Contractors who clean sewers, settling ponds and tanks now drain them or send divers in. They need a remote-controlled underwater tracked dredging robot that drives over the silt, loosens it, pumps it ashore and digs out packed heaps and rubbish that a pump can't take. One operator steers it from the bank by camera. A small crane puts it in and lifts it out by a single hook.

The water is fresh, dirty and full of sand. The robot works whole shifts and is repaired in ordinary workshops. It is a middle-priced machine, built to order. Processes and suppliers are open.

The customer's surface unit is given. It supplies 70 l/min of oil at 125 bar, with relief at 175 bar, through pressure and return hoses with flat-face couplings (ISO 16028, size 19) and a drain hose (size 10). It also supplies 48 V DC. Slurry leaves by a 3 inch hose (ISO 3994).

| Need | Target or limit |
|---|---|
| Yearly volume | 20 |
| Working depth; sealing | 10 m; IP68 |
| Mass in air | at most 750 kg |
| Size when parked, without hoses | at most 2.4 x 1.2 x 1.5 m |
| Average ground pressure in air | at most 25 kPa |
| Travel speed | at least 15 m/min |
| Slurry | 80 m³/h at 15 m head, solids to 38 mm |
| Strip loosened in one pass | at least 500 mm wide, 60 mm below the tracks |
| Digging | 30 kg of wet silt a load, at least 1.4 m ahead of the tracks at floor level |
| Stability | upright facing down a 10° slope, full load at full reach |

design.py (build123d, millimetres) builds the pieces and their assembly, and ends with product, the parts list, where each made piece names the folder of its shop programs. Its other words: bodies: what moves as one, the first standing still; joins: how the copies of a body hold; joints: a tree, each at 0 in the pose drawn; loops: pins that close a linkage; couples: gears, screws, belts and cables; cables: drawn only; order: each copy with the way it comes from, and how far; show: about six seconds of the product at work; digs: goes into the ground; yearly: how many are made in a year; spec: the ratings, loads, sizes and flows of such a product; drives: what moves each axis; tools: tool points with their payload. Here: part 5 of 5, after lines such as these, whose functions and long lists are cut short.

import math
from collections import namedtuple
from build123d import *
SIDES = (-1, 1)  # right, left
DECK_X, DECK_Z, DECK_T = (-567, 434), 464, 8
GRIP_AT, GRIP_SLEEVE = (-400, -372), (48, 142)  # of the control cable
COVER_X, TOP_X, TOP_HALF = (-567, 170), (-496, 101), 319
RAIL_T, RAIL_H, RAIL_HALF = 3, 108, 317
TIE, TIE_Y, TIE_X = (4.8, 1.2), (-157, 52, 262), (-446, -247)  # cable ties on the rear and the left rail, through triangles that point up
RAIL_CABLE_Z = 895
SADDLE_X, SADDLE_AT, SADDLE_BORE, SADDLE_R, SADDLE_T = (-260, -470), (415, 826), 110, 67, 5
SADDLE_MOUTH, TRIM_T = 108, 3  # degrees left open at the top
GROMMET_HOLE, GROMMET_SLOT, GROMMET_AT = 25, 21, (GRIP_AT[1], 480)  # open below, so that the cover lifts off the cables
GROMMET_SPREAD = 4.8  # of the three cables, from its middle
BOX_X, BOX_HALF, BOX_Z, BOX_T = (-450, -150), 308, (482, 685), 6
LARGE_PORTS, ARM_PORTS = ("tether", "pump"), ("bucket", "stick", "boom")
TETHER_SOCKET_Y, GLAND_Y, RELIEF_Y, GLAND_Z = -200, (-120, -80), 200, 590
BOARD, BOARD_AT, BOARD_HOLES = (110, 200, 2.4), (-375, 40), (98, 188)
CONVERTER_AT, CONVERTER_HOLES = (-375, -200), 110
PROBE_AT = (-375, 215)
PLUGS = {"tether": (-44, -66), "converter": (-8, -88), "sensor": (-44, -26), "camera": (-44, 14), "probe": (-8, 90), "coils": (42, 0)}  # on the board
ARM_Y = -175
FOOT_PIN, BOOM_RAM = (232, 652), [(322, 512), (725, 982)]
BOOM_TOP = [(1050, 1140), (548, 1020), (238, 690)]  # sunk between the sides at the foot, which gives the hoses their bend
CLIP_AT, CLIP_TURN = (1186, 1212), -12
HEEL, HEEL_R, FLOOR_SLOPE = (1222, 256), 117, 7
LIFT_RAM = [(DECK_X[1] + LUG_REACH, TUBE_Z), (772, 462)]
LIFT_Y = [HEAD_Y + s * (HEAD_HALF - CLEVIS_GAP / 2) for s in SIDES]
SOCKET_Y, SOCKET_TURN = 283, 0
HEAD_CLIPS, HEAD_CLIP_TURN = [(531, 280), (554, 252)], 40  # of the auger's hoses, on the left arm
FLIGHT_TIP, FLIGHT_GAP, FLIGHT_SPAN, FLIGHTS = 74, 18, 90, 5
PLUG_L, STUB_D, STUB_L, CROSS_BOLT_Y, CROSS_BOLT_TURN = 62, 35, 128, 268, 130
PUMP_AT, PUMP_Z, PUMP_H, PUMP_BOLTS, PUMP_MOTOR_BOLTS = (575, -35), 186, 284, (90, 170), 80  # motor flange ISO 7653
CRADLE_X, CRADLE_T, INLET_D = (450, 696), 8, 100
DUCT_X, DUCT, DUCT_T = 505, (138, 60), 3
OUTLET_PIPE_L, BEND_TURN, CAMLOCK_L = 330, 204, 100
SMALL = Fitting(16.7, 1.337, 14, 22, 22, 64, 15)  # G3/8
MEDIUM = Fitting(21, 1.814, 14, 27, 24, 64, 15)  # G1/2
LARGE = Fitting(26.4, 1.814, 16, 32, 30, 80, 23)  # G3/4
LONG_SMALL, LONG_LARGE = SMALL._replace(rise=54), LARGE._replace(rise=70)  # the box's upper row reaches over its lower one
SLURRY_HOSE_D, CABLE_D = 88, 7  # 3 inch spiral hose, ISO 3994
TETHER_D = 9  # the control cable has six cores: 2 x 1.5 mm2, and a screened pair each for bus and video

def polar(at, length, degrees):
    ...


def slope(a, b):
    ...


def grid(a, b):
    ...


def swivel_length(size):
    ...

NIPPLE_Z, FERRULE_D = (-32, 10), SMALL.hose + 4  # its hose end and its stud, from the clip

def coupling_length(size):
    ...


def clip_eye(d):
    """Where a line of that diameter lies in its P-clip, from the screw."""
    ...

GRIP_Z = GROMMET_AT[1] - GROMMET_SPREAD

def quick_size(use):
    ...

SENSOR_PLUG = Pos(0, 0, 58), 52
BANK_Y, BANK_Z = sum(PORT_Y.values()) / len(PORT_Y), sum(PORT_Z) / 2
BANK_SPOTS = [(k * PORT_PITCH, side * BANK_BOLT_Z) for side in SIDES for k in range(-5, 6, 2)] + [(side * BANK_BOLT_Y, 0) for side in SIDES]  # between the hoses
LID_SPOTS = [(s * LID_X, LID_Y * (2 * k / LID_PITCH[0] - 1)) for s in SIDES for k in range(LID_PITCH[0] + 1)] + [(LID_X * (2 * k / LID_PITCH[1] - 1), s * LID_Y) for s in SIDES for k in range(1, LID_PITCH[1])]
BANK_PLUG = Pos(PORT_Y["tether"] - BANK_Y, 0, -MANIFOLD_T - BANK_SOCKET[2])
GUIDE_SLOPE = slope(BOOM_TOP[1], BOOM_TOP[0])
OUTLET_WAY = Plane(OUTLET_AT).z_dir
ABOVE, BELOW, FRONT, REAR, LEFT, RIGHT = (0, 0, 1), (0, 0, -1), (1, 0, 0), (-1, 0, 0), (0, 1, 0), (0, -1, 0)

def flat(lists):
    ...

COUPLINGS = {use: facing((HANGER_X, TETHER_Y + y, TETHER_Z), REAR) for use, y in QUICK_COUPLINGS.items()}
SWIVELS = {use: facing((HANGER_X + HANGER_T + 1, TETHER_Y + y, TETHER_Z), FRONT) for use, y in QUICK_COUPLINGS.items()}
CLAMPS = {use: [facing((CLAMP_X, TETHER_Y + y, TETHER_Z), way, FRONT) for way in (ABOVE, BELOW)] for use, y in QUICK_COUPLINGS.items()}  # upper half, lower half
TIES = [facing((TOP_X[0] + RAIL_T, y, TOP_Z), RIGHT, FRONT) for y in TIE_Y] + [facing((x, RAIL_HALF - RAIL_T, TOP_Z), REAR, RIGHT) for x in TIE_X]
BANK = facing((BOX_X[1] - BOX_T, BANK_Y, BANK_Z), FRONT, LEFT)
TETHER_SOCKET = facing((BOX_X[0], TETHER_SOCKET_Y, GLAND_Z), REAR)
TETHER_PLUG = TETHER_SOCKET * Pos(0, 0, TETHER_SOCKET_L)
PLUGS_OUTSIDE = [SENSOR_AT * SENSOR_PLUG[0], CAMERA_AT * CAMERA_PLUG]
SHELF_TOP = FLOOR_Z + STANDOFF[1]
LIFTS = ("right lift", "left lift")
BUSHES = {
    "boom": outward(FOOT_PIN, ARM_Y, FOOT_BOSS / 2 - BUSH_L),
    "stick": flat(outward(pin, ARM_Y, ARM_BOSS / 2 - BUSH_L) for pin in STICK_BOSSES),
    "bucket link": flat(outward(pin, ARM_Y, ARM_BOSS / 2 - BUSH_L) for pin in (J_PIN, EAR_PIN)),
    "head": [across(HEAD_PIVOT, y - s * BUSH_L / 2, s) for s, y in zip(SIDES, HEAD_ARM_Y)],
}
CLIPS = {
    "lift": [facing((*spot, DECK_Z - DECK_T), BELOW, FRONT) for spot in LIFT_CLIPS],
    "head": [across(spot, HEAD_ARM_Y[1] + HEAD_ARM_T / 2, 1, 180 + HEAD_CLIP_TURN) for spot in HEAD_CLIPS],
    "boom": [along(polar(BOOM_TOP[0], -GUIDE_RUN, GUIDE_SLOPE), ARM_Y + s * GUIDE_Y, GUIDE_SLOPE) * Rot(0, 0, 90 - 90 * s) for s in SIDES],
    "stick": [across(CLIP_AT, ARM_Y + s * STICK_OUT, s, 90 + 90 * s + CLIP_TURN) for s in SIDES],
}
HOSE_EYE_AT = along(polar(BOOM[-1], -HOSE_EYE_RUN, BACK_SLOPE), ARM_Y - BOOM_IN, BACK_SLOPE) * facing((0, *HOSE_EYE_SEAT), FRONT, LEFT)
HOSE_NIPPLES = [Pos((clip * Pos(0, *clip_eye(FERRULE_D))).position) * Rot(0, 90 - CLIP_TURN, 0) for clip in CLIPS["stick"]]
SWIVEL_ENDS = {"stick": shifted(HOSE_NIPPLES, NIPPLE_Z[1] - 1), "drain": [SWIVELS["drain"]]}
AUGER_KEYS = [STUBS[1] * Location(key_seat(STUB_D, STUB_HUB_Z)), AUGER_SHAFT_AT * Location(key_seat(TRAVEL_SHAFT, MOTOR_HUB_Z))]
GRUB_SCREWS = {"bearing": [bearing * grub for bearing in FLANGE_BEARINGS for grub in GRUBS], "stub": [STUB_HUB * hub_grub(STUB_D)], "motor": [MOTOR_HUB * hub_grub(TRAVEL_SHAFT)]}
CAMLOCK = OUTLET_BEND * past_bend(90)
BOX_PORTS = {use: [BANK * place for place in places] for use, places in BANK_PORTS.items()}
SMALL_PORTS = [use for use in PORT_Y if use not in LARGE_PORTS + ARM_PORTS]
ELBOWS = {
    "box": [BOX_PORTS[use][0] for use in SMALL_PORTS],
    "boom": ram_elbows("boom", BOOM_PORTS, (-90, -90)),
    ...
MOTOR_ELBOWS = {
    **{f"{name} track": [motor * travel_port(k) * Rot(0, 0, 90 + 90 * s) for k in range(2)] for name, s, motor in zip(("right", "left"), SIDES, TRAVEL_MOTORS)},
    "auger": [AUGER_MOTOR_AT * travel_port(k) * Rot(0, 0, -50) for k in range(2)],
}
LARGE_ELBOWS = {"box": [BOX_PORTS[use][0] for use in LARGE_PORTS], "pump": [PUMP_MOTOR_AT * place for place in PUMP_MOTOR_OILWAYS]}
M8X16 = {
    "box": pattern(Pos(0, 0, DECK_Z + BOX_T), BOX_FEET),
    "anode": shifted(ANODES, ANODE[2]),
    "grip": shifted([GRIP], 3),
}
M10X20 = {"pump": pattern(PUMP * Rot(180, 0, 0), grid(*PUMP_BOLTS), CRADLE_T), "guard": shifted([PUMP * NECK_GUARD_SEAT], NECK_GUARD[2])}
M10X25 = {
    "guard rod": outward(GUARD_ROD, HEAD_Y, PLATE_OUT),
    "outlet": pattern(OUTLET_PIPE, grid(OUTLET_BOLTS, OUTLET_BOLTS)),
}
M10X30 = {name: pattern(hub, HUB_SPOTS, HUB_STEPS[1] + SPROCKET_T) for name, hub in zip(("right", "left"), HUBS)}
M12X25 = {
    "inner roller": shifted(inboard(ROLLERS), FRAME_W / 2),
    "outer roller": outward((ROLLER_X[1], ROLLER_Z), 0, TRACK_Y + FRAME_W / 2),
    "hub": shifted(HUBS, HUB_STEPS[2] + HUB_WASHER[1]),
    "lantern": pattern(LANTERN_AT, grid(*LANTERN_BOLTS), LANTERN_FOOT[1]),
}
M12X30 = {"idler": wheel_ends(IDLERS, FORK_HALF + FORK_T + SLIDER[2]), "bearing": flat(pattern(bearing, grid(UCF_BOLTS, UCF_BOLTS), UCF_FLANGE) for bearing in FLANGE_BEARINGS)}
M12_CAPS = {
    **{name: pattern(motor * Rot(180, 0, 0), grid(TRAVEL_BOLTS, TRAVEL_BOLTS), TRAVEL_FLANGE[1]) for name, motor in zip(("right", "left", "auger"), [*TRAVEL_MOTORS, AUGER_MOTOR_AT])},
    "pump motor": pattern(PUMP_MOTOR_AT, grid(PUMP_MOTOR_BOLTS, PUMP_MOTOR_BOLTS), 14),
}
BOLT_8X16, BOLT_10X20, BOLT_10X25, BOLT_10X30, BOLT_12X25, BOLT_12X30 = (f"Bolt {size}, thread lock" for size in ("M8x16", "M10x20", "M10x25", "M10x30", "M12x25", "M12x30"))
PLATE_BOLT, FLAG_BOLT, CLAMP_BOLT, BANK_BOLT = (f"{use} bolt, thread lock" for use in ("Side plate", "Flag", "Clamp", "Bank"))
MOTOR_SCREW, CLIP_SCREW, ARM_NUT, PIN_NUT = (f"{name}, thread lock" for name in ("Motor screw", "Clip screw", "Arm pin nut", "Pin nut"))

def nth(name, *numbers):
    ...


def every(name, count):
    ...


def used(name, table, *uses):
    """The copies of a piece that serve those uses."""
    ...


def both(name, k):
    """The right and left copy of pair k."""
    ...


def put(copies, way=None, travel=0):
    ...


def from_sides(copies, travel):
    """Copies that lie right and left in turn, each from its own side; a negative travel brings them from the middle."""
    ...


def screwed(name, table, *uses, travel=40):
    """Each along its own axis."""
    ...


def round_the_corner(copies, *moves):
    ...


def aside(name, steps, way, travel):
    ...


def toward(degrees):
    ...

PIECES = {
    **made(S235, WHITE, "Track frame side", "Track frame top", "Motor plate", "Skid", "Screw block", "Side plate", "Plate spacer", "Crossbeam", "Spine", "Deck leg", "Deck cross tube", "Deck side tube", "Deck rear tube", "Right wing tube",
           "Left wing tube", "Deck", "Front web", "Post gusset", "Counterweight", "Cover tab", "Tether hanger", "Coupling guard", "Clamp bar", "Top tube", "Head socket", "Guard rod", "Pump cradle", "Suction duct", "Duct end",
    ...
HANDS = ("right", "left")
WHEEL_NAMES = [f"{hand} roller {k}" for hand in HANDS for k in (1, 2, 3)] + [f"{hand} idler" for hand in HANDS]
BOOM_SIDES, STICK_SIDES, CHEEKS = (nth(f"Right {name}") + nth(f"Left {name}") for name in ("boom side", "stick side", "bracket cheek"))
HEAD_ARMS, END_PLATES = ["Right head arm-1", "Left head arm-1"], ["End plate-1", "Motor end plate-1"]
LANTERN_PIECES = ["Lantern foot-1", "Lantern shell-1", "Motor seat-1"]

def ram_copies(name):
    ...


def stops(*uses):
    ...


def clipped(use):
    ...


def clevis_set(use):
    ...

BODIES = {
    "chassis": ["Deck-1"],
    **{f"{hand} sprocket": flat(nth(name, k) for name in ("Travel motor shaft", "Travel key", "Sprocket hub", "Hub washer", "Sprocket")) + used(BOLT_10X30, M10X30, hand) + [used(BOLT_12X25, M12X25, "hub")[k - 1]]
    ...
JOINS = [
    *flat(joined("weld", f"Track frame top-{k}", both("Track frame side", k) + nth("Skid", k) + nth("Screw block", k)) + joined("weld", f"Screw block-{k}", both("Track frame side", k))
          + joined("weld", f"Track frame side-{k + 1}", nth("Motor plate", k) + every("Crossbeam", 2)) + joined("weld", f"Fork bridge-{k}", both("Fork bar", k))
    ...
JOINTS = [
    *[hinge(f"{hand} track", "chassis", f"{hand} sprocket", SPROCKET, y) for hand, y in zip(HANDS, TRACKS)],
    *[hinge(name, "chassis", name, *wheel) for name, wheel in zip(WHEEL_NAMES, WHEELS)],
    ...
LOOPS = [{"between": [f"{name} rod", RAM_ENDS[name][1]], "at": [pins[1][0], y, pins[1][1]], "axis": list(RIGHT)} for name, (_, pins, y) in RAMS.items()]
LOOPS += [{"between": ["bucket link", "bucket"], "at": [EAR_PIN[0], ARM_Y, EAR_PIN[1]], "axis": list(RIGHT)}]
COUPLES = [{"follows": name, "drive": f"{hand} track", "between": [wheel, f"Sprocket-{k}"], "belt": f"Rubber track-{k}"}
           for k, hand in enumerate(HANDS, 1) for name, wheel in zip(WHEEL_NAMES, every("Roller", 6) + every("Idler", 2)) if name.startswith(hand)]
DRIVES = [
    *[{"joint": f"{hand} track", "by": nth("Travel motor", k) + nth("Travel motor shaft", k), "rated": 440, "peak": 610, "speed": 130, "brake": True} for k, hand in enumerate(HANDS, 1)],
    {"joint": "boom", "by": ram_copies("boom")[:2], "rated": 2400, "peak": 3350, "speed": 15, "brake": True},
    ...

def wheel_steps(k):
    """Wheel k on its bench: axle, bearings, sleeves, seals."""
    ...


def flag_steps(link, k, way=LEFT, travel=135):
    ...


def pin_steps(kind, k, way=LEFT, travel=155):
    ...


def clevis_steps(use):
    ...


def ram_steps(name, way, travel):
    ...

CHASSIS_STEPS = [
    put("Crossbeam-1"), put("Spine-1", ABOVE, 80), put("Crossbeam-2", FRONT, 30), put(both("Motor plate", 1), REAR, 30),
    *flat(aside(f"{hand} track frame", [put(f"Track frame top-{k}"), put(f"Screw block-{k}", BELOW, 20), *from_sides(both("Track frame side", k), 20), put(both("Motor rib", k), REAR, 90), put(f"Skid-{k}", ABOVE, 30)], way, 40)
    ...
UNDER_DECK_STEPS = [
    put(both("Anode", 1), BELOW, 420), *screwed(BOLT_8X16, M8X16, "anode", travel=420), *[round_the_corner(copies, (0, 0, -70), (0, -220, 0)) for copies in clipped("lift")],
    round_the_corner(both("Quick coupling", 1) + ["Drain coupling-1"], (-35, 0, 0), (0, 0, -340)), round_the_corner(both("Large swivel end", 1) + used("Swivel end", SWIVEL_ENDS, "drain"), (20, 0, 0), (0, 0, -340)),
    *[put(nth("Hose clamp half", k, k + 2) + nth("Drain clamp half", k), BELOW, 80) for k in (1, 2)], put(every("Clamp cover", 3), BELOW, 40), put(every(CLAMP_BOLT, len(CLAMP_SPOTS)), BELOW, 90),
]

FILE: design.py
TRACK_STEPS = [
    put(both("Tension lock nut", 1), BELOW, 140), put(both("Tension screw", 1), REAR, 185),
    *flat(aside(name, wheel_steps(k), BELOW, 100) for k, name in enumerate(WHEEL_NAMES[:6], 1)), *screwed(BOLT_12X25, M12X25, "inner roller", "outer roller", travel=28),
    *flat(aside(f"{hand} idler", wheel_steps(6 + k) + aside(f"{hand} fork", [put(f"Fork bridge-{k}"), put(both("Fork bar", k), FRONT, 20)], REAR, 260), FRONT, 260) for k, hand in enumerate(HANDS, 1)),
    *from_sides(every("Idler slider", 4), 12), *screwed(BOLT_12X30, M12X30, "idler", travel=35),
    *flat([*aside(f"{HANDS[k - 1]} motor", [put(nth("Travel motor", k) + nth("Travel motor shaft", k)), *screwed("Motor hose elbow", MOTOR_ELBOWS, f"{HANDS[k - 1]} track", travel=18)], inward, 85),
           put(used(MOTOR_SCREW, M12_CAPS, HANDS[k - 1]), inward, 200), put(f"Travel key-{k}", FRONT, 15),
           put(f"Sprocket hub-{k}", way, 65), put(f"Hub washer-{k}", way, 15), put(f"Sprocket-{k}", way, 40)] for k, way, inward in ((1, RIGHT, LEFT), (2, LEFT, RIGHT))),
    *screwed(BOLT_12X25, M12X25, "hub"), *screwed(BOLT_10X30, M10X30, *HANDS),
    {"put": both("Rubber track", 1), "in_place": "wound"},  # the endless belt is levered over the wheels with the idler slid back
    put(both("Plate spacer", 1), RIGHT, 20), put(both("Plate spacer", 2), LEFT, 20), *from_sides(both("Side plate", 1), 40), put(both(PLATE_BOLT, 1), RIGHT, 45), put(both(PLATE_BOLT, 2), LEFT, 45),
]
BOX_STEPS = [
    put("Box body-1"), put(every("Standoff", 7), ABOVE, 205), *from_sides(both("Box end", 1), 20), put("Box rim-1", ABOVE, 20),
    {"group": "bank", "steps": [put("Valve bank-1"), put("Bank seal-1", FRONT, 20)]}, round_the_corner(["@bank"], (-20, 0, 0), (0, 0, 200)), put(every(BANK_BOLT, len(BANK_SPOTS)), FRONT, 25),
    *screwed("Hose elbow", ELBOWS, "box", travel=20), *screwed("Large hose elbow", LARGE_ELBOWS, "box", travel=20),
    put(every("Long hose elbow", len(SMALL_PORTS)) + every("Long large hose elbow", len(LARGE_PORTS)) + every("Hose end", 2 * len(ARM_PORTS)), FRONT, 20),
    put(["Driver board-1", "Converter-1", "Leak probe-1"], ABOVE, 205), put(every("Standoff screw", 7), ABOVE, 200), put(both("Cable gland", 1) + ["Tether socket-1", "Relief valve-1"], REAR, 20),
    put("Lid seal-1", ABOVE, 20), put("Box lid-1", ABOVE, 20), put(every("Lid screw", len(LID_SPOTS)), ABOVE, 25),
]
AUGER_STEPS = [put("Auger core-1"), *from_sides(both("Core plug", 1), 70),
               *[put(f"{hand.title()} flight-{k + 1}", toward(FLIGHT_TIP - (k + 0.5) * FLIGHT_SPAN), 60) for hand in HANDS for k in range(FLIGHTS)]]
AUGER_MOTOR_STEPS = [
    put(["Auger motor-1", "Auger motor shaft-1"]), put("Auger key-2", Plane(AUGER_KEYS[1]).z_dir, 15), put("Motor coupling hub-1", RIGHT, 60), *screwed("Grub screw", GRUB_SCREWS, "motor", travel=20),
    *aside("lantern", [put(LANTERN_PIECES[0]), *[put(piece, LEFT, 20) for piece in LANTERN_PIECES[1:]]], RIGHT, 90), put(used(MOTOR_SCREW, M12_CAPS, "auger"), LEFT, 200),
]
HEAD_STEPS = [
    put("Pump cradle-1"), put("Suction duct-1", BELOW, 20), put("Duct end-1", REAR, 20), put("Inlet guard-1", FRONT, 20), *from_sides(HEAD_ARMS, 20), *from_sides(both("Head boss", 1), 30),
    put("Cross tube-1", toward(20), 60), put(both("Lift cheek", 1), REAR, 30), put(both("Head socket", 1), toward(SOCKET_TURN), 30), *from_sides(END_PLATES, 20), *from_sides(stops("head"), 20),
    put("Outlet pipe-1", OUTLET_WAY, 200), put("Outlet flange-1", -OUTLET_WAY, 20), put("Outlet bend-1", OUTLET_WAY, 20), put("Hose coupling-1", Plane(CAMLOCK).z_dir, 20), *from_sides(used("Bush", BUSHES, "head"), 30),
    put("Guard rod-1", FRONT, 150), *screwed(BOLT_10X25, M10X25, "guard rod"),
    put("Outlet gasket-1", -OUTLET_WAY, 20), put(["Pump casing-1", "Impeller-1"], REAR, 340), *screwed(BOLT_10X20, M10X20, "pump", travel=30),
    *[round_the_corner([bolt], OUTLET_WAY * 26, Vector(LEFT).cross(OUTLET_WAY).normalized() * math.copysign(60, x)) for bolt, (x, _) in zip(used(BOLT_10X25, M10X25, "outlet"), grid(1, 1))],
    put("Neck guard-1", FRONT, 20), *screwed(BOLT_10X20, M10X20, "guard", travel=22),
    put(["Pump motor-1", "Pump motor shaft-1"], ABOVE, 60), *[round_the_corner([screw], (0, 0, 32), (0, math.copysign(120, y), 0)) for screw, (_, y) in zip(used(MOTOR_SCREW, M12_CAPS, "pump motor"), grid(1, 1))],
    *aside("auger", AUGER_STEPS, toward(-20), 320), *from_sides(["Stub shaft-1", "Drive stub-1"], 100), put(both("Cross bolt", 1), toward(CROSS_BOLT_TURN), 92), put(both("Cross bolt nut", 1), toward(CROSS_BOLT_TURN + 180), 20),
    *[put([f"Flange bearing {part}-{k}" for part in ("housing", "outer ring", "inner ring")], way, 110) for k, way in ((1, RIGHT), (2, LEFT))], *screwed(BOLT_12X30, M12X30, "bearing"), *screwed("Grub screw", GRUB_SCREWS, "bearing", travel=12),
    put("Auger key-1", Plane(AUGER_KEYS[0]).z_dir, 15), put("Auger coupling hub-1", LEFT, 60), *screwed("Grub screw", GRUB_SCREWS, "stub", travel=20), put("Coupling spider-1", LEFT, 30),
    *aside("auger motor", AUGER_MOTOR_STEPS, LEFT, 130), *screwed(BOLT_12X25, M12X25, "lantern"), *[put(copies, LEFT, 20) for copies in clipped("head")],
    *screwed("Motor hose elbow", MOTOR_ELBOWS, "auger", travel=18), *screwed("Hose elbow", ELBOWS, "drain", travel=18), *screwed("Large hose elbow", LARGE_ELBOWS, "pump", travel=20),
]
BRACKET_STEPS = [put("Bracket back-1"), *from_sides(CHEEKS, 20), put(both("Bracket diaphragm", 1), FRONT, 210), put(both("King lug", 1), REAR, 20), put(both("Swing ear", 1), RIGHT, 20), put(stops("stay")[0], ABOVE, 20)]
BOOM_STEPS = [put(BOOM_SIDES[0]), put(["Boom top-1", "Boom bottom-1"], LEFT, 20), put(BOOM_SIDES[1], LEFT, 20), put("Foot boss-1", LEFT, 110), *from_sides(both("Doubler", 1), 20), *from_sides(both("Arm collar", 1), 20), put(stops("Arm")[0], LEFT, 20),
              put("Hose eye-1", RIGHT, 30), *from_sides(used("Bush", BUSHES, "boom"), 30), put(both("Boom clip", 1), toward(GUIDE_SLOPE + 90), 60), put(used(CLIP_SCREW, CLIPS, "boom"), toward(GUIDE_SLOPE + 90), 60)]
STICK_STEPS = [put(STICK_SIDES[0]), put(["Stick front-1", "Stick rear-1"], LEFT, 20), put(STICK_SIDES[1], LEFT, 20), put(every("Arm boss", 3), LEFT, 95), *from_sides(used("Bush", BUSHES, "stick"), 30),
               *from_sides(both("Stick clip", 1), 20), put(both("Hose nipple", 1), toward(CLIP_TURN + 180), 40), *from_sides(used(CLIP_SCREW, CLIPS, "stick"), 20), put(both("Swivel end", 1), toward(CLIP_TURN), 20)]
LINK_STEPS = [put("Arm boss-4"), *from_sides(both("Bucket link", 1), 20), *from_sides(both("Link boss", 1), 30), *from_sides(used("Bush", BUSHES, "bucket link"), 30)]
BUCKET_STEPS = [put("Bucket shell-1"), put("Top tube-1", toward(110), 80), *from_sides(both("Bucket side", 1), 20), *from_sides(both("Side cutter", 1), 20), put("Bucket lip-1", BELOW, 30),
                put("Wear strip-1", FRONT, 20), put(both("Bucket ear", 1), toward(60), 80), *from_sides(every("Bucket collar", 4), 15), put(stops("Bucket"), LEFT, 20)]
COVER_STEPS = [put("Cover shell-1"), put("Cover front-1", FRONT, 80), put("Cover rear-1", REAR, 80), put(both("Side rail", 1), ABOVE, 20), put(both("Cross rail", 1), ABOVE, 120), put(both("Hose saddle", 1), ABOVE, 60),
               put(["Sensor shelf-1", "Camera shelf-1"], ABOVE, 20), put("Grommet-1", REAR, 20), put(both("Edge trim", 1), ABOVE, 100), put("Opening trim-1", BELOW, 20), put("Depth sensor-1", ABOVE, 25), put("Sensor plug-1", ABOVE, 25),
               put("Camera-1", ABOVE, 35), put("Camera nut-1", BELOW, 20), put("Sensor plug-2", Plane(PLUGS_OUTSIDE[1]).z_dir, 25), {"put": every("Cable tie", len(TIES)), "in_place": "tied"}]
STAY_PINS, STAY_WASHERS, STAY_NUTS = clevis_set("stay")
ORDER = [
    *CHASSIS_STEPS, *UNDER_DECK_STEPS, *TRACK_STEPS,
    *aside("valve box", BOX_STEPS, ABOVE, 260), put("Cable grip-1", ABOVE, 20), *screwed(BOLT_8X16, M8X16, "box", "grip", travel=20), put("Tether plug-1", REAR, 20),
    *aside("head", HEAD_STEPS, FRONT, 260), *pin_steps("Pivot", 1, LEFT, 66), *pin_steps("Pivot", 2, RIGHT, 66),
    *flat(ram_steps(name, ABOVE, 100) for name in LIFTS), *clevis_steps("deck"), *clevis_steps("head"), put(both("Lock valve", 1), toward(slope(*LIFT_RAM) + 90), 20), *screwed("Hose elbow", ELBOWS, *LIFTS, travel=18),
    *aside("bracket", BRACKET_STEPS, FRONT, 90), *flag_steps("king", 1, ABOVE, 185),
    put("Swing stay-1", RIGHT, 140), put(STAY_PINS, ABOVE, 70), put(STAY_WASHERS, BELOW, 22), put(STAY_NUTS, BELOW, 19),
    *aside("boom cylinder", [put(ram_copies("boom")), *screwed("Hose elbow", ELBOWS, "boom", travel=18)], toward(slope(*BOOM_RAM)), 160), *flag_steps("bracket", 2),
    *aside("boom", BOOM_STEPS, ABOVE, 160), *flag_steps("bracket", 1), *flag_steps("boom", 1),
    *aside("stick", STICK_STEPS, FRONT, 160), *pin_steps("Arm", 1),
    *ram_steps("stick", toward(110), 130), *flag_steps("boom", 2), *flag_steps("stick", 1),
    *aside("bucket", BUCKET_STEPS, BELOW, 100), *pin_steps("Bucket", 1),
    *aside("bucket link", LINK_STEPS, FRONT, 100), *pin_steps("Bucket", 2),
    *ram_steps("bucket", FRONT, 120), *flag_steps("stick", 2),
    *flat(aside(f"{hand} side link", [put(f"Side link-{k}"), put(nth("Arm collar", 2 + k, 4 + k), way, 15), *[put(stops("Arm")[1:], way, 15)] * (way is LEFT)], way, 30) for k, (hand, way) in enumerate(zip(HANDS, (RIGHT, LEFT)), 1)), *pin_steps("Arm", 2), *pin_steps("Arm", 3),
    *screwed("Hose elbow", ELBOWS, "stick", "bucket", travel=18),
    *aside("cover", COVER_STEPS, ABOVE, 260), *from_sides(every("Cover screw", 4), 20),
]


# ---------------------------------------------------------------- hoses and cables
def mouth(body, fitting, size=SMALL):
    """Where the hose leaves an elbow, and which way."""
    end = fitting * Pos(size.reach, 0, size.rise)
    return body, end.position, Plane(end).x_dir


def straight(body, place, length):
    return body, (place * Pos(0, 0, length)).position, Plane(place).z_dir


def on(body, *points):
    return [(body, Vector(point[:3]), Vector(point[3]) if point[3:] else None) for point in points]


def line(d, finish, start, *way, end=None):
    """Through those points, each taken smoothly unless it has a direction; it runs into its end."""
    stops = [start, *flat(way), *([(end[0], end[1], -end[2])] if end else [])]
    through = []
    for k, (body, point, heading) in enumerate(stops):
        if heading is None:
            before, after = point - stops[k - 1][1], stops[k + 1][1] - point
            heading = before.normalized() * after.length + after.normalized() * before.length
        through.append([body, [round(v, 1) for v in point], [round(v, 3) for v in heading.normalized()]])
    return {"d": d, "finish": finish, "through": through}


def hose(start, *way, end=None, size=SMALL):
    return line(size.hose, "black rubber", start, *way, end=end)


def box_mouth(use, k):
    if use in ARM_PORTS:
        return straight("chassis", BOX_PORTS[use][k], SMALL.reach)
    return mouth("chassis", BOX_PORTS[use][k], (LARGE, LONG_LARGE)[k] if use in LARGE_PORTS else (SMALL, LONG_SMALL)[k])


def ram_mouth(name, k):
    return mouth(f"{name} barrel", ELBOWS[name][k])


def plug(name):
    return "chassis", Vector(BOARD_AT[0] + PLUGS[name][0], BOARD_AT[1] + PLUGS[name][1], SHELF_TOP + BOARD[2] + 12), Vector(ABOVE)


def gland(k):
    return on("chassis", (BOX_X[0] + 12, GLAND_Y[k], GLAND_Z, REAR), (BOX_X[0] - 26, GLAND_Y[k], GLAND_Z, REAR))


def motor_mouth(body, use, k):
    return mouth(body, MOTOR_ELBOWS[use][k], MEDIUM)


def in_clip(body, clip, way, d=SMALL.hose):
    """Through a P-clip, running about that way."""
    along_clip = Plane(clip).x_dir
    return [(body, (clip * Pos(0, *clip_eye(d)) * Pos(along_clip.dot(Vector(way)) * reach, 0, 0)).position, along_clip * along_clip.dot(Vector(way))) for reach in (-9, 9)]


def to_the_surface(use, *way):
    """From its coupling straight through its clamp, which takes the tether's pull."""
    size, clamp = quick_size(use), CLAMPS[use][0].position
    return hose(straight("chassis", COUPLINGS[use], coupling_length(size)), on("chassis", (DECK_X[0], clamp.Y, clamp.Z, REAR), *way), size=size)


def before_hanger(use):
    return straight("chassis", SWIVELS[use], swivel_length(quick_size(use)))


def in_grommet(degrees):
    """Three cables lie in a triangle in it."""
    return on("chassis", *[(x, *polar(GROMMET_AT, GROMMET_SPREAD, degrees), REAR) for x in (COVER_X[0] + 8, COVER_X[0] - 6)])


def up_the_boom(y, *heights):
    return on("boom", *[(BOOM_TOP[2][0] - 20 + z - BOOM_TOP[2][1], y, z) for z in heights])


def to_the_stick(k, s, *loop):
    """A bucket hose, of a compact type, along the boom and round the elbow. It bows outward there, 455 mm from clip to nipple, of which the stick takes 425 when right in."""
    return on("boom", (500, ARM_Y + s * 32, 996), (572, ARM_Y + s * 32, 1039, toward(GUIDE_SLOPE))) + in_clip("boom", CLIPS["boom"][k], toward(GUIDE_SLOPE)) + on("boom", *loop)


def along_rail():
    """Through the ties, inside the rear and the left rail."""
    x, y = TOP_X[0] + RAIL_T + CABLE_D / 2, RAIL_HALF - RAIL_T - CABLE_D / 2
    return on("chassis", *[(x, at, RAIL_CABLE_Z, LEFT) for at in TIE_Y], *[(at, y, RAIL_CABLE_Z, FRONT) for at in TIE_X])


NIPPLE_MOUTHS = [straight("stick", nipple * Rot(180, 0, 0), -NIPPLE_Z[0]) for nipple in HOSE_NIPPLES]
SWIVEL_MOUTHS = [straight("stick", end, swivel_length(SMALL)) for end in SWIVEL_ENDS["stick"]]
SADDLE_Z = SADDLE_AT[1] - SADDLE_BORE / 2 + TRIM_T + SLURRY_HOSE_D / 2
HOSES = [
    hose(box_mouth("right track", 0), on("chassis", (-122, 96, 410, BELOW), (-190, -20, 300), (-290, -118, 242)), end=motor_mouth("chassis", "right track", 1)),
    hose(box_mouth("right track", 1), on("chassis", (-90, 100, 390, BELOW), (-160, -30, 262), (-280, -160, 238)), end=motor_mouth("chassis", "right track", 0)),
    hose(box_mouth("left track", 0), on("chassis", (-124, 146, 350, BELOW), (-230, 124, 242, REAR)), end=motor_mouth("chassis", "left track", 1)),
    hose(box_mouth("left track", 1), on("chassis", (-90, 154, 340, BELOW), (-210, 170, 238, REAR)), end=motor_mouth("chassis", "left track", 0)),
    hose(box_mouth("right lift", 0), on("chassis", (-40, -280, 400, (1, -0.3, 0.1))), in_clip("chassis", CLIPS["lift"][1], FRONT), on("chassis", (310, -296, 400), (422, -280, 396, FRONT)), end=ram_mouth("right lift", 0)),
    hose(box_mouth("right lift", 1), on("chassis", (-20, -254, 420, FRONT)), in_clip("chassis", CLIPS["lift"][0], FRONT), on("chassis", (310, -258, 396), (455, -262, 380, FRONT)), end=ram_mouth("right lift", 1)),
    hose(box_mouth("left lift", 0), on("chassis", (-110, -196, 330), (-60, -120, 270), (100, 70, 350), (345, 112, 378, FRONT), (455, 122, 380, FRONT)), end=ram_mouth("left lift", 0)),
    hose(box_mouth("left lift", 1), on("chassis", (-78, -196, 380), (-42, -130, 310), (80, 90, 380), (345, 140, 396, FRONT), (422, 140, 396, FRONT)), end=ram_mouth("left lift", 1)),
    *[hose(ram_mouth(name, 2), on(f"{name} barrel", (582, y - s * 136, 530, (1, 0, -0.15))), end=ram_mouth(name, 3)) for s, name, y in zip(SIDES, LIFTS, LIFT_Y)],
    hose(box_mouth("auger", 0), on("chassis", (-110, 200, 340), (20, 180, 240), (345, 180, 232, FRONT)), in_clip("head", CLIPS["head"][1], toward(HEAD_CLIP_TURN)), on("head", (630, 238, 368), (700, 278, 406), (765, 400, 365)), end=motor_mouth("head", "auger", 0)),
    hose(box_mouth("auger", 1), on("chassis", (-80, 200, 370), (40, 180, 270), (345, 180, 258, FRONT)), in_clip("head", CLIPS["head"][0], toward(HEAD_CLIP_TURN)), on("head", (618, 248, 382), (703, 294, 426), (774, 423, 381)), end=motor_mouth("head", "auger", 1)),
    hose(box_mouth("pump", 0), on("chassis", (-104, 44, 330), (30, -50, 220, (1, -0.4, 0)), (345, -100, 290, (1, -0.1, 0.2))), on("head", (470, -128, 330), (656, -128, 418), (766, -80, 490), (794, -18, 566, (-0.2, 0.65, 0.73))), end=mouth("head", LARGE_ELBOWS["pump"][1], LARGE), size=LARGE),
    hose(box_mouth("pump", 1), on("chassis", (-64, 46, 350), (50, -20, 235, (1, -0.45, 0)), (347, -50, 281, (1, -0.05, 0.2))), on("head", (470, -114, 358), (560, -126, 434)), end=mouth("head", LARGE_ELBOWS["pump"][0], LARGE), size=LARGE),
    hose(mouth("head", ELBOWS["drain"][0]), on("head", (616, -126, 452), (560, -150, 398), (460, -146, 300)), on("chassis", (345, -130, 262), (150, -108, 268), (-20, -65, 332), (-150, -33, 367)), end=before_hanger("drain")),
    hose(box_mouth("tether", 0), on("chassis", (-154, -159, 405)), end=before_hanger("pressure"), size=LARGE),
    hose(box_mouth("tether", 1), on("chassis", (-87, -145, 472), (-155, -115, 396)), end=before_hanger("return"), size=LARGE),
    to_the_surface("pressure", (-700, -282, 330), (-694, -470, 262), (-706, -640, 122), (-780, -840, 12, (-0.3, -1, 0))),
    to_the_surface("return", (-720, -242, 295), (-732, -450, 215), (-760, -620, 95), (-830, -830, 12, (-0.3, -1, 0))),
    to_the_surface("drain", (-730, -193, 320), (-754, -432, 230), (-782, -596, 96), (-860, -820, 8, (-0.3, -1, 0))),
    hose(box_mouth("boom", 0), on("chassis", (160, -70, 510), (300, -66, 490, FRONT)), on("boom barrel", (410, -60, 508, (1, 0, 0.27))), end=ram_mouth("boom", 0)),
    hose(box_mouth("boom", 1), on("chassis", (160, -48, 560), (300, -46, 510, FRONT)), on("boom barrel", (422, -32, 532)), end=ram_mouth("boom", 1)),
    hose(box_mouth("stick", 1), on("chassis", (0, -90, 658), (80, -168, 664), (144, -190, 678, FRONT)), up_the_boom(-186, 760), on("boom", (326, -195, 820), tuple(HOSE_EYE_AT.position), (404, -220, 990), (474, -214, 1082)), end=ram_mouth("stick", 0)),
    hose(box_mouth("stick", 0), on("chassis", (10, -42, 584), (68, -98, 650), (144, -145, 680, FRONT)), up_the_boom(-143, 760), on("boom", (334, -140, 862), (452, -118, 1004)), on("stick barrel", (620, -100, 1090)), end=ram_mouth("stick", 1)),
    hose(box_mouth("bucket", 1), on("chassis", (-8, -130, 654), (58, -192, 664), (138, -207, 670, FRONT)), up_the_boom(-207, 750, 800), to_the_stick(0, -1, (862, -216, 1123), (975, -301, 1134)), end=NIPPLE_MOUTHS[0]),
    hose(box_mouth("bucket", 0), on("chassis", (-8, -100, 594), (48, -112, 648), (138, -166, 672, FRONT)), up_the_boom(-164, 750, 800), to_the_stick(1, 1, (867, -131, 1121), (984, -37, 1170)), end=NIPPLE_MOUTHS[1]),
    hose(SWIVEL_MOUTHS[0], on("stick", (1304, -228, 1160), (1344, -230, 1040), (1405, -205, 915)), end=ram_mouth("bucket", 1)),
    hose(SWIVEL_MOUTHS[1], on("stick", (1334, -148, 1158)), end=ram_mouth("bucket", 0)),
    line(SLURRY_HOSE_D, "#b9beb9 plastic", straight("head", CAMLOCK, CAMLOCK_L), on("chassis", (330, 468, 538), (60, 478, 720), (SADDLE_X[0], SADDLE_AT[0], SADDLE_Z, REAR), (SADDLE_X[1], SADDLE_AT[0], SADDLE_Z, REAR), (-860, 415, 420, BELOW), (-1240, 415, 45, REAR))),
]
# Supply, all from the surface unit, which is left out:
#   oil, 70 l/min with 125 bar across the valve bank (relief 175), by two tether hoses to the hanger's couplings, and from the bank's eight valves to the motors and cylinders;
#   the pump motor's case drains by a third hose straight to the surface tank;
#   48 V 4 A by the control cable to the box's socket and the board's tether plug, through a fuse to the converter;
#   24 V 7 A from the converter, which gives 10: fifteen valve coils of 0.7 A, eight on at most (one low-side switch each, coils plug),
#   and, each behind its own fuse, camera and lamps 1 A, depth sensor 4-20 mA, and the board's regulator;
#   5 V 0.1 A from that regulator: controller, bus driver, leak probe.
# The control cable, its plug and socket and the board's tether plug have the same six poles: 1 +48 V, 2 ground, 3 and 4 RS-485,
# 5 and 6 the camera's balanced video, which the board passes straight on from the camera's plug to the monitor at the surface.
# The stop button on the surface console drops the pump's contactor and the 48 V: every spool centres by its spring, and the holding valves shut.
WIRES = [
    line(CABLE_D, "black rubber", plug("tether"), on("chassis", (-400, -70, 566, RIGHT), (-400, -160, 588, RIGHT)), end=straight("chassis", TETHER_SOCKET * Rot(180, 0, 0), 8)),
    line(TETHER_D, "black rubber", straight("chassis", TETHER_PLUG, SENSOR_PLUG[1]), on("chassis", (-552, -234, 590, RIGHT), (-490, -340, 580), (-420, -372, 548), (-396, GRIP_AT[1], 510, BELOW), (GRIP_AT[0] - GRIP_SLEEVE[0] + 14, GRIP_AT[1], GRIP_Z, REAR)),
         in_grommet(-90), on("chassis", (-622, -416, 450), (-622, -480, 340), (-650, -570, 120), (-736, -810, 5, (-0.3, -1, 0)))),
    line(CABLE_D, "black rubber", plug("converter"), on("chassis", (-382, -76, 547, RIGHT)), end=("chassis", Vector(CONVERTER_AT[0], CONVERTER_AT[1] + 45, SHELF_TOP + 14), Vector(LEFT))),
    line(CABLE_D, "black rubber", plug("coils"), on("chassis", (-325, -40, 590, RIGHT), (-300, -116, BANK_Z)), end=straight("chassis", BANK * BANK_PLUG * Rot(180, 0, 0), 0)),
    line(4, "black rubber", plug("probe"), on("chassis", (-349, 180, 550, LEFT)), end=("chassis", Vector(PROBE_AT[0], PROBE_AT[1] + 22, SHELF_TOP + 10), Vector(ABOVE))),
    line(CABLE_D, "black rubber", plug("sensor"), on("chassis", (-380, -30, 578, RIGHT), (-378, -76, 586, RIGHT)), gland(0), on("chassis", (-506, -170, 556, (0, -1, -0.5)), (-504, -310, 522, (0, -1, -0.3))), in_grommet(150),
         on("chassis", (-606, -366, 535, ABOVE), (-592, -270, 740), (-558, -220, 900), (-556, -222, 1008, ABOVE), (-540, -205, 1033, (1, 1, 0))), end=straight("chassis", PLUGS_OUTSIDE[0], SENSOR_PLUG[1])),
    line(CABLE_D, "#9a9a9a plastic", plug("camera"), on("chassis", (-386, 10, 600, RIGHT), (-392, -40, 600, RIGHT)), gland(1), on("chassis", (-520, -140, 556, (0, -1, -0.5)), (-516, -310, 510, (0, -1, -0.3))), in_grommet(30),
         on("chassis", (-604, -346, 535, (0, 0.3, 1)), (-574, -270, 730), (-520, -262, 862), (-496, -222, 912, (0.3, 1, 0)), (-488, -188, 903)),
         along_rail(), on("chassis", (-150, 308, 893), (-64, 298, 912), (14, 296, 1004)), end=straight("chassis", PLUGS_OUTSIDE[1], SENSOR_PLUG[1])),
]
CABLES = HOSES + WIRES

product = {
    "name": "Underwater tracked dredging robot",
    "yearly": 20,
    "pieces": PIECES,
    "bodies": BODIES,
    "joins": JOINS,
    "joints": JOINTS,
    "loops": LOOPS,
    "couples": COUPLES,
    "drives": DRIVES,
    "tools": [{"on": "Bucket shell-1", "at": [HEEL[0] - 40, ARM_Y, HEEL[1] - 30], "payload_kg": 30}],
    "digs": ["Bucket lip-1", "Bucket shell-1", *both("Bucket side", 1), *both("Side cutter", 1), *every("Right flight", FLIGHTS), *every("Left flight", FLIGHTS), *END_PLATES],
    "cables": CABLES,
    "order": ORDER,
    "show": [
        {"move": {"boom": 48, "stick": 45, "bucket": 20, "right track": -200, "left track": -200}, "seconds": 1.4},
        {"move": {"head lift": -13, "auger": -360, "impeller": 1440}, "seconds": 0.9},
        {"move": {"auger": -720, "impeller": 2880, "right track": -290, "left track": -290}, "seconds": 0.9},
        {"move": {"head lift": 0, "stick": 60, "bucket": 50}, "seconds": 0.6},
        {"move": {"boom": -22}, "seconds": 1.2},
        {"move": {"boom": -6, "stick": 25, "bucket": -50}, "seconds": 1},
        {"move": {"boom": 35, "stick": 45, "bucket": -80}, "seconds": 1},
        {"move": {"bucket": 40}, "seconds": 0.7},
    ],
    "spec": {"grams": 620000, "depth_m": 10, "volts": 48, "ip": 68,
             "flows": [{"of": "water", "bar": 1.5, "in": [CRADLE_X[1] - 10, PUMP_AT[1], PUMP_Z - CRADLE_T - DUCT[1] / 2], "out": list((CAMLOCK * Pos(0, 0, CAMLOCK_L - 10)).position), "bore": 38}]},
}
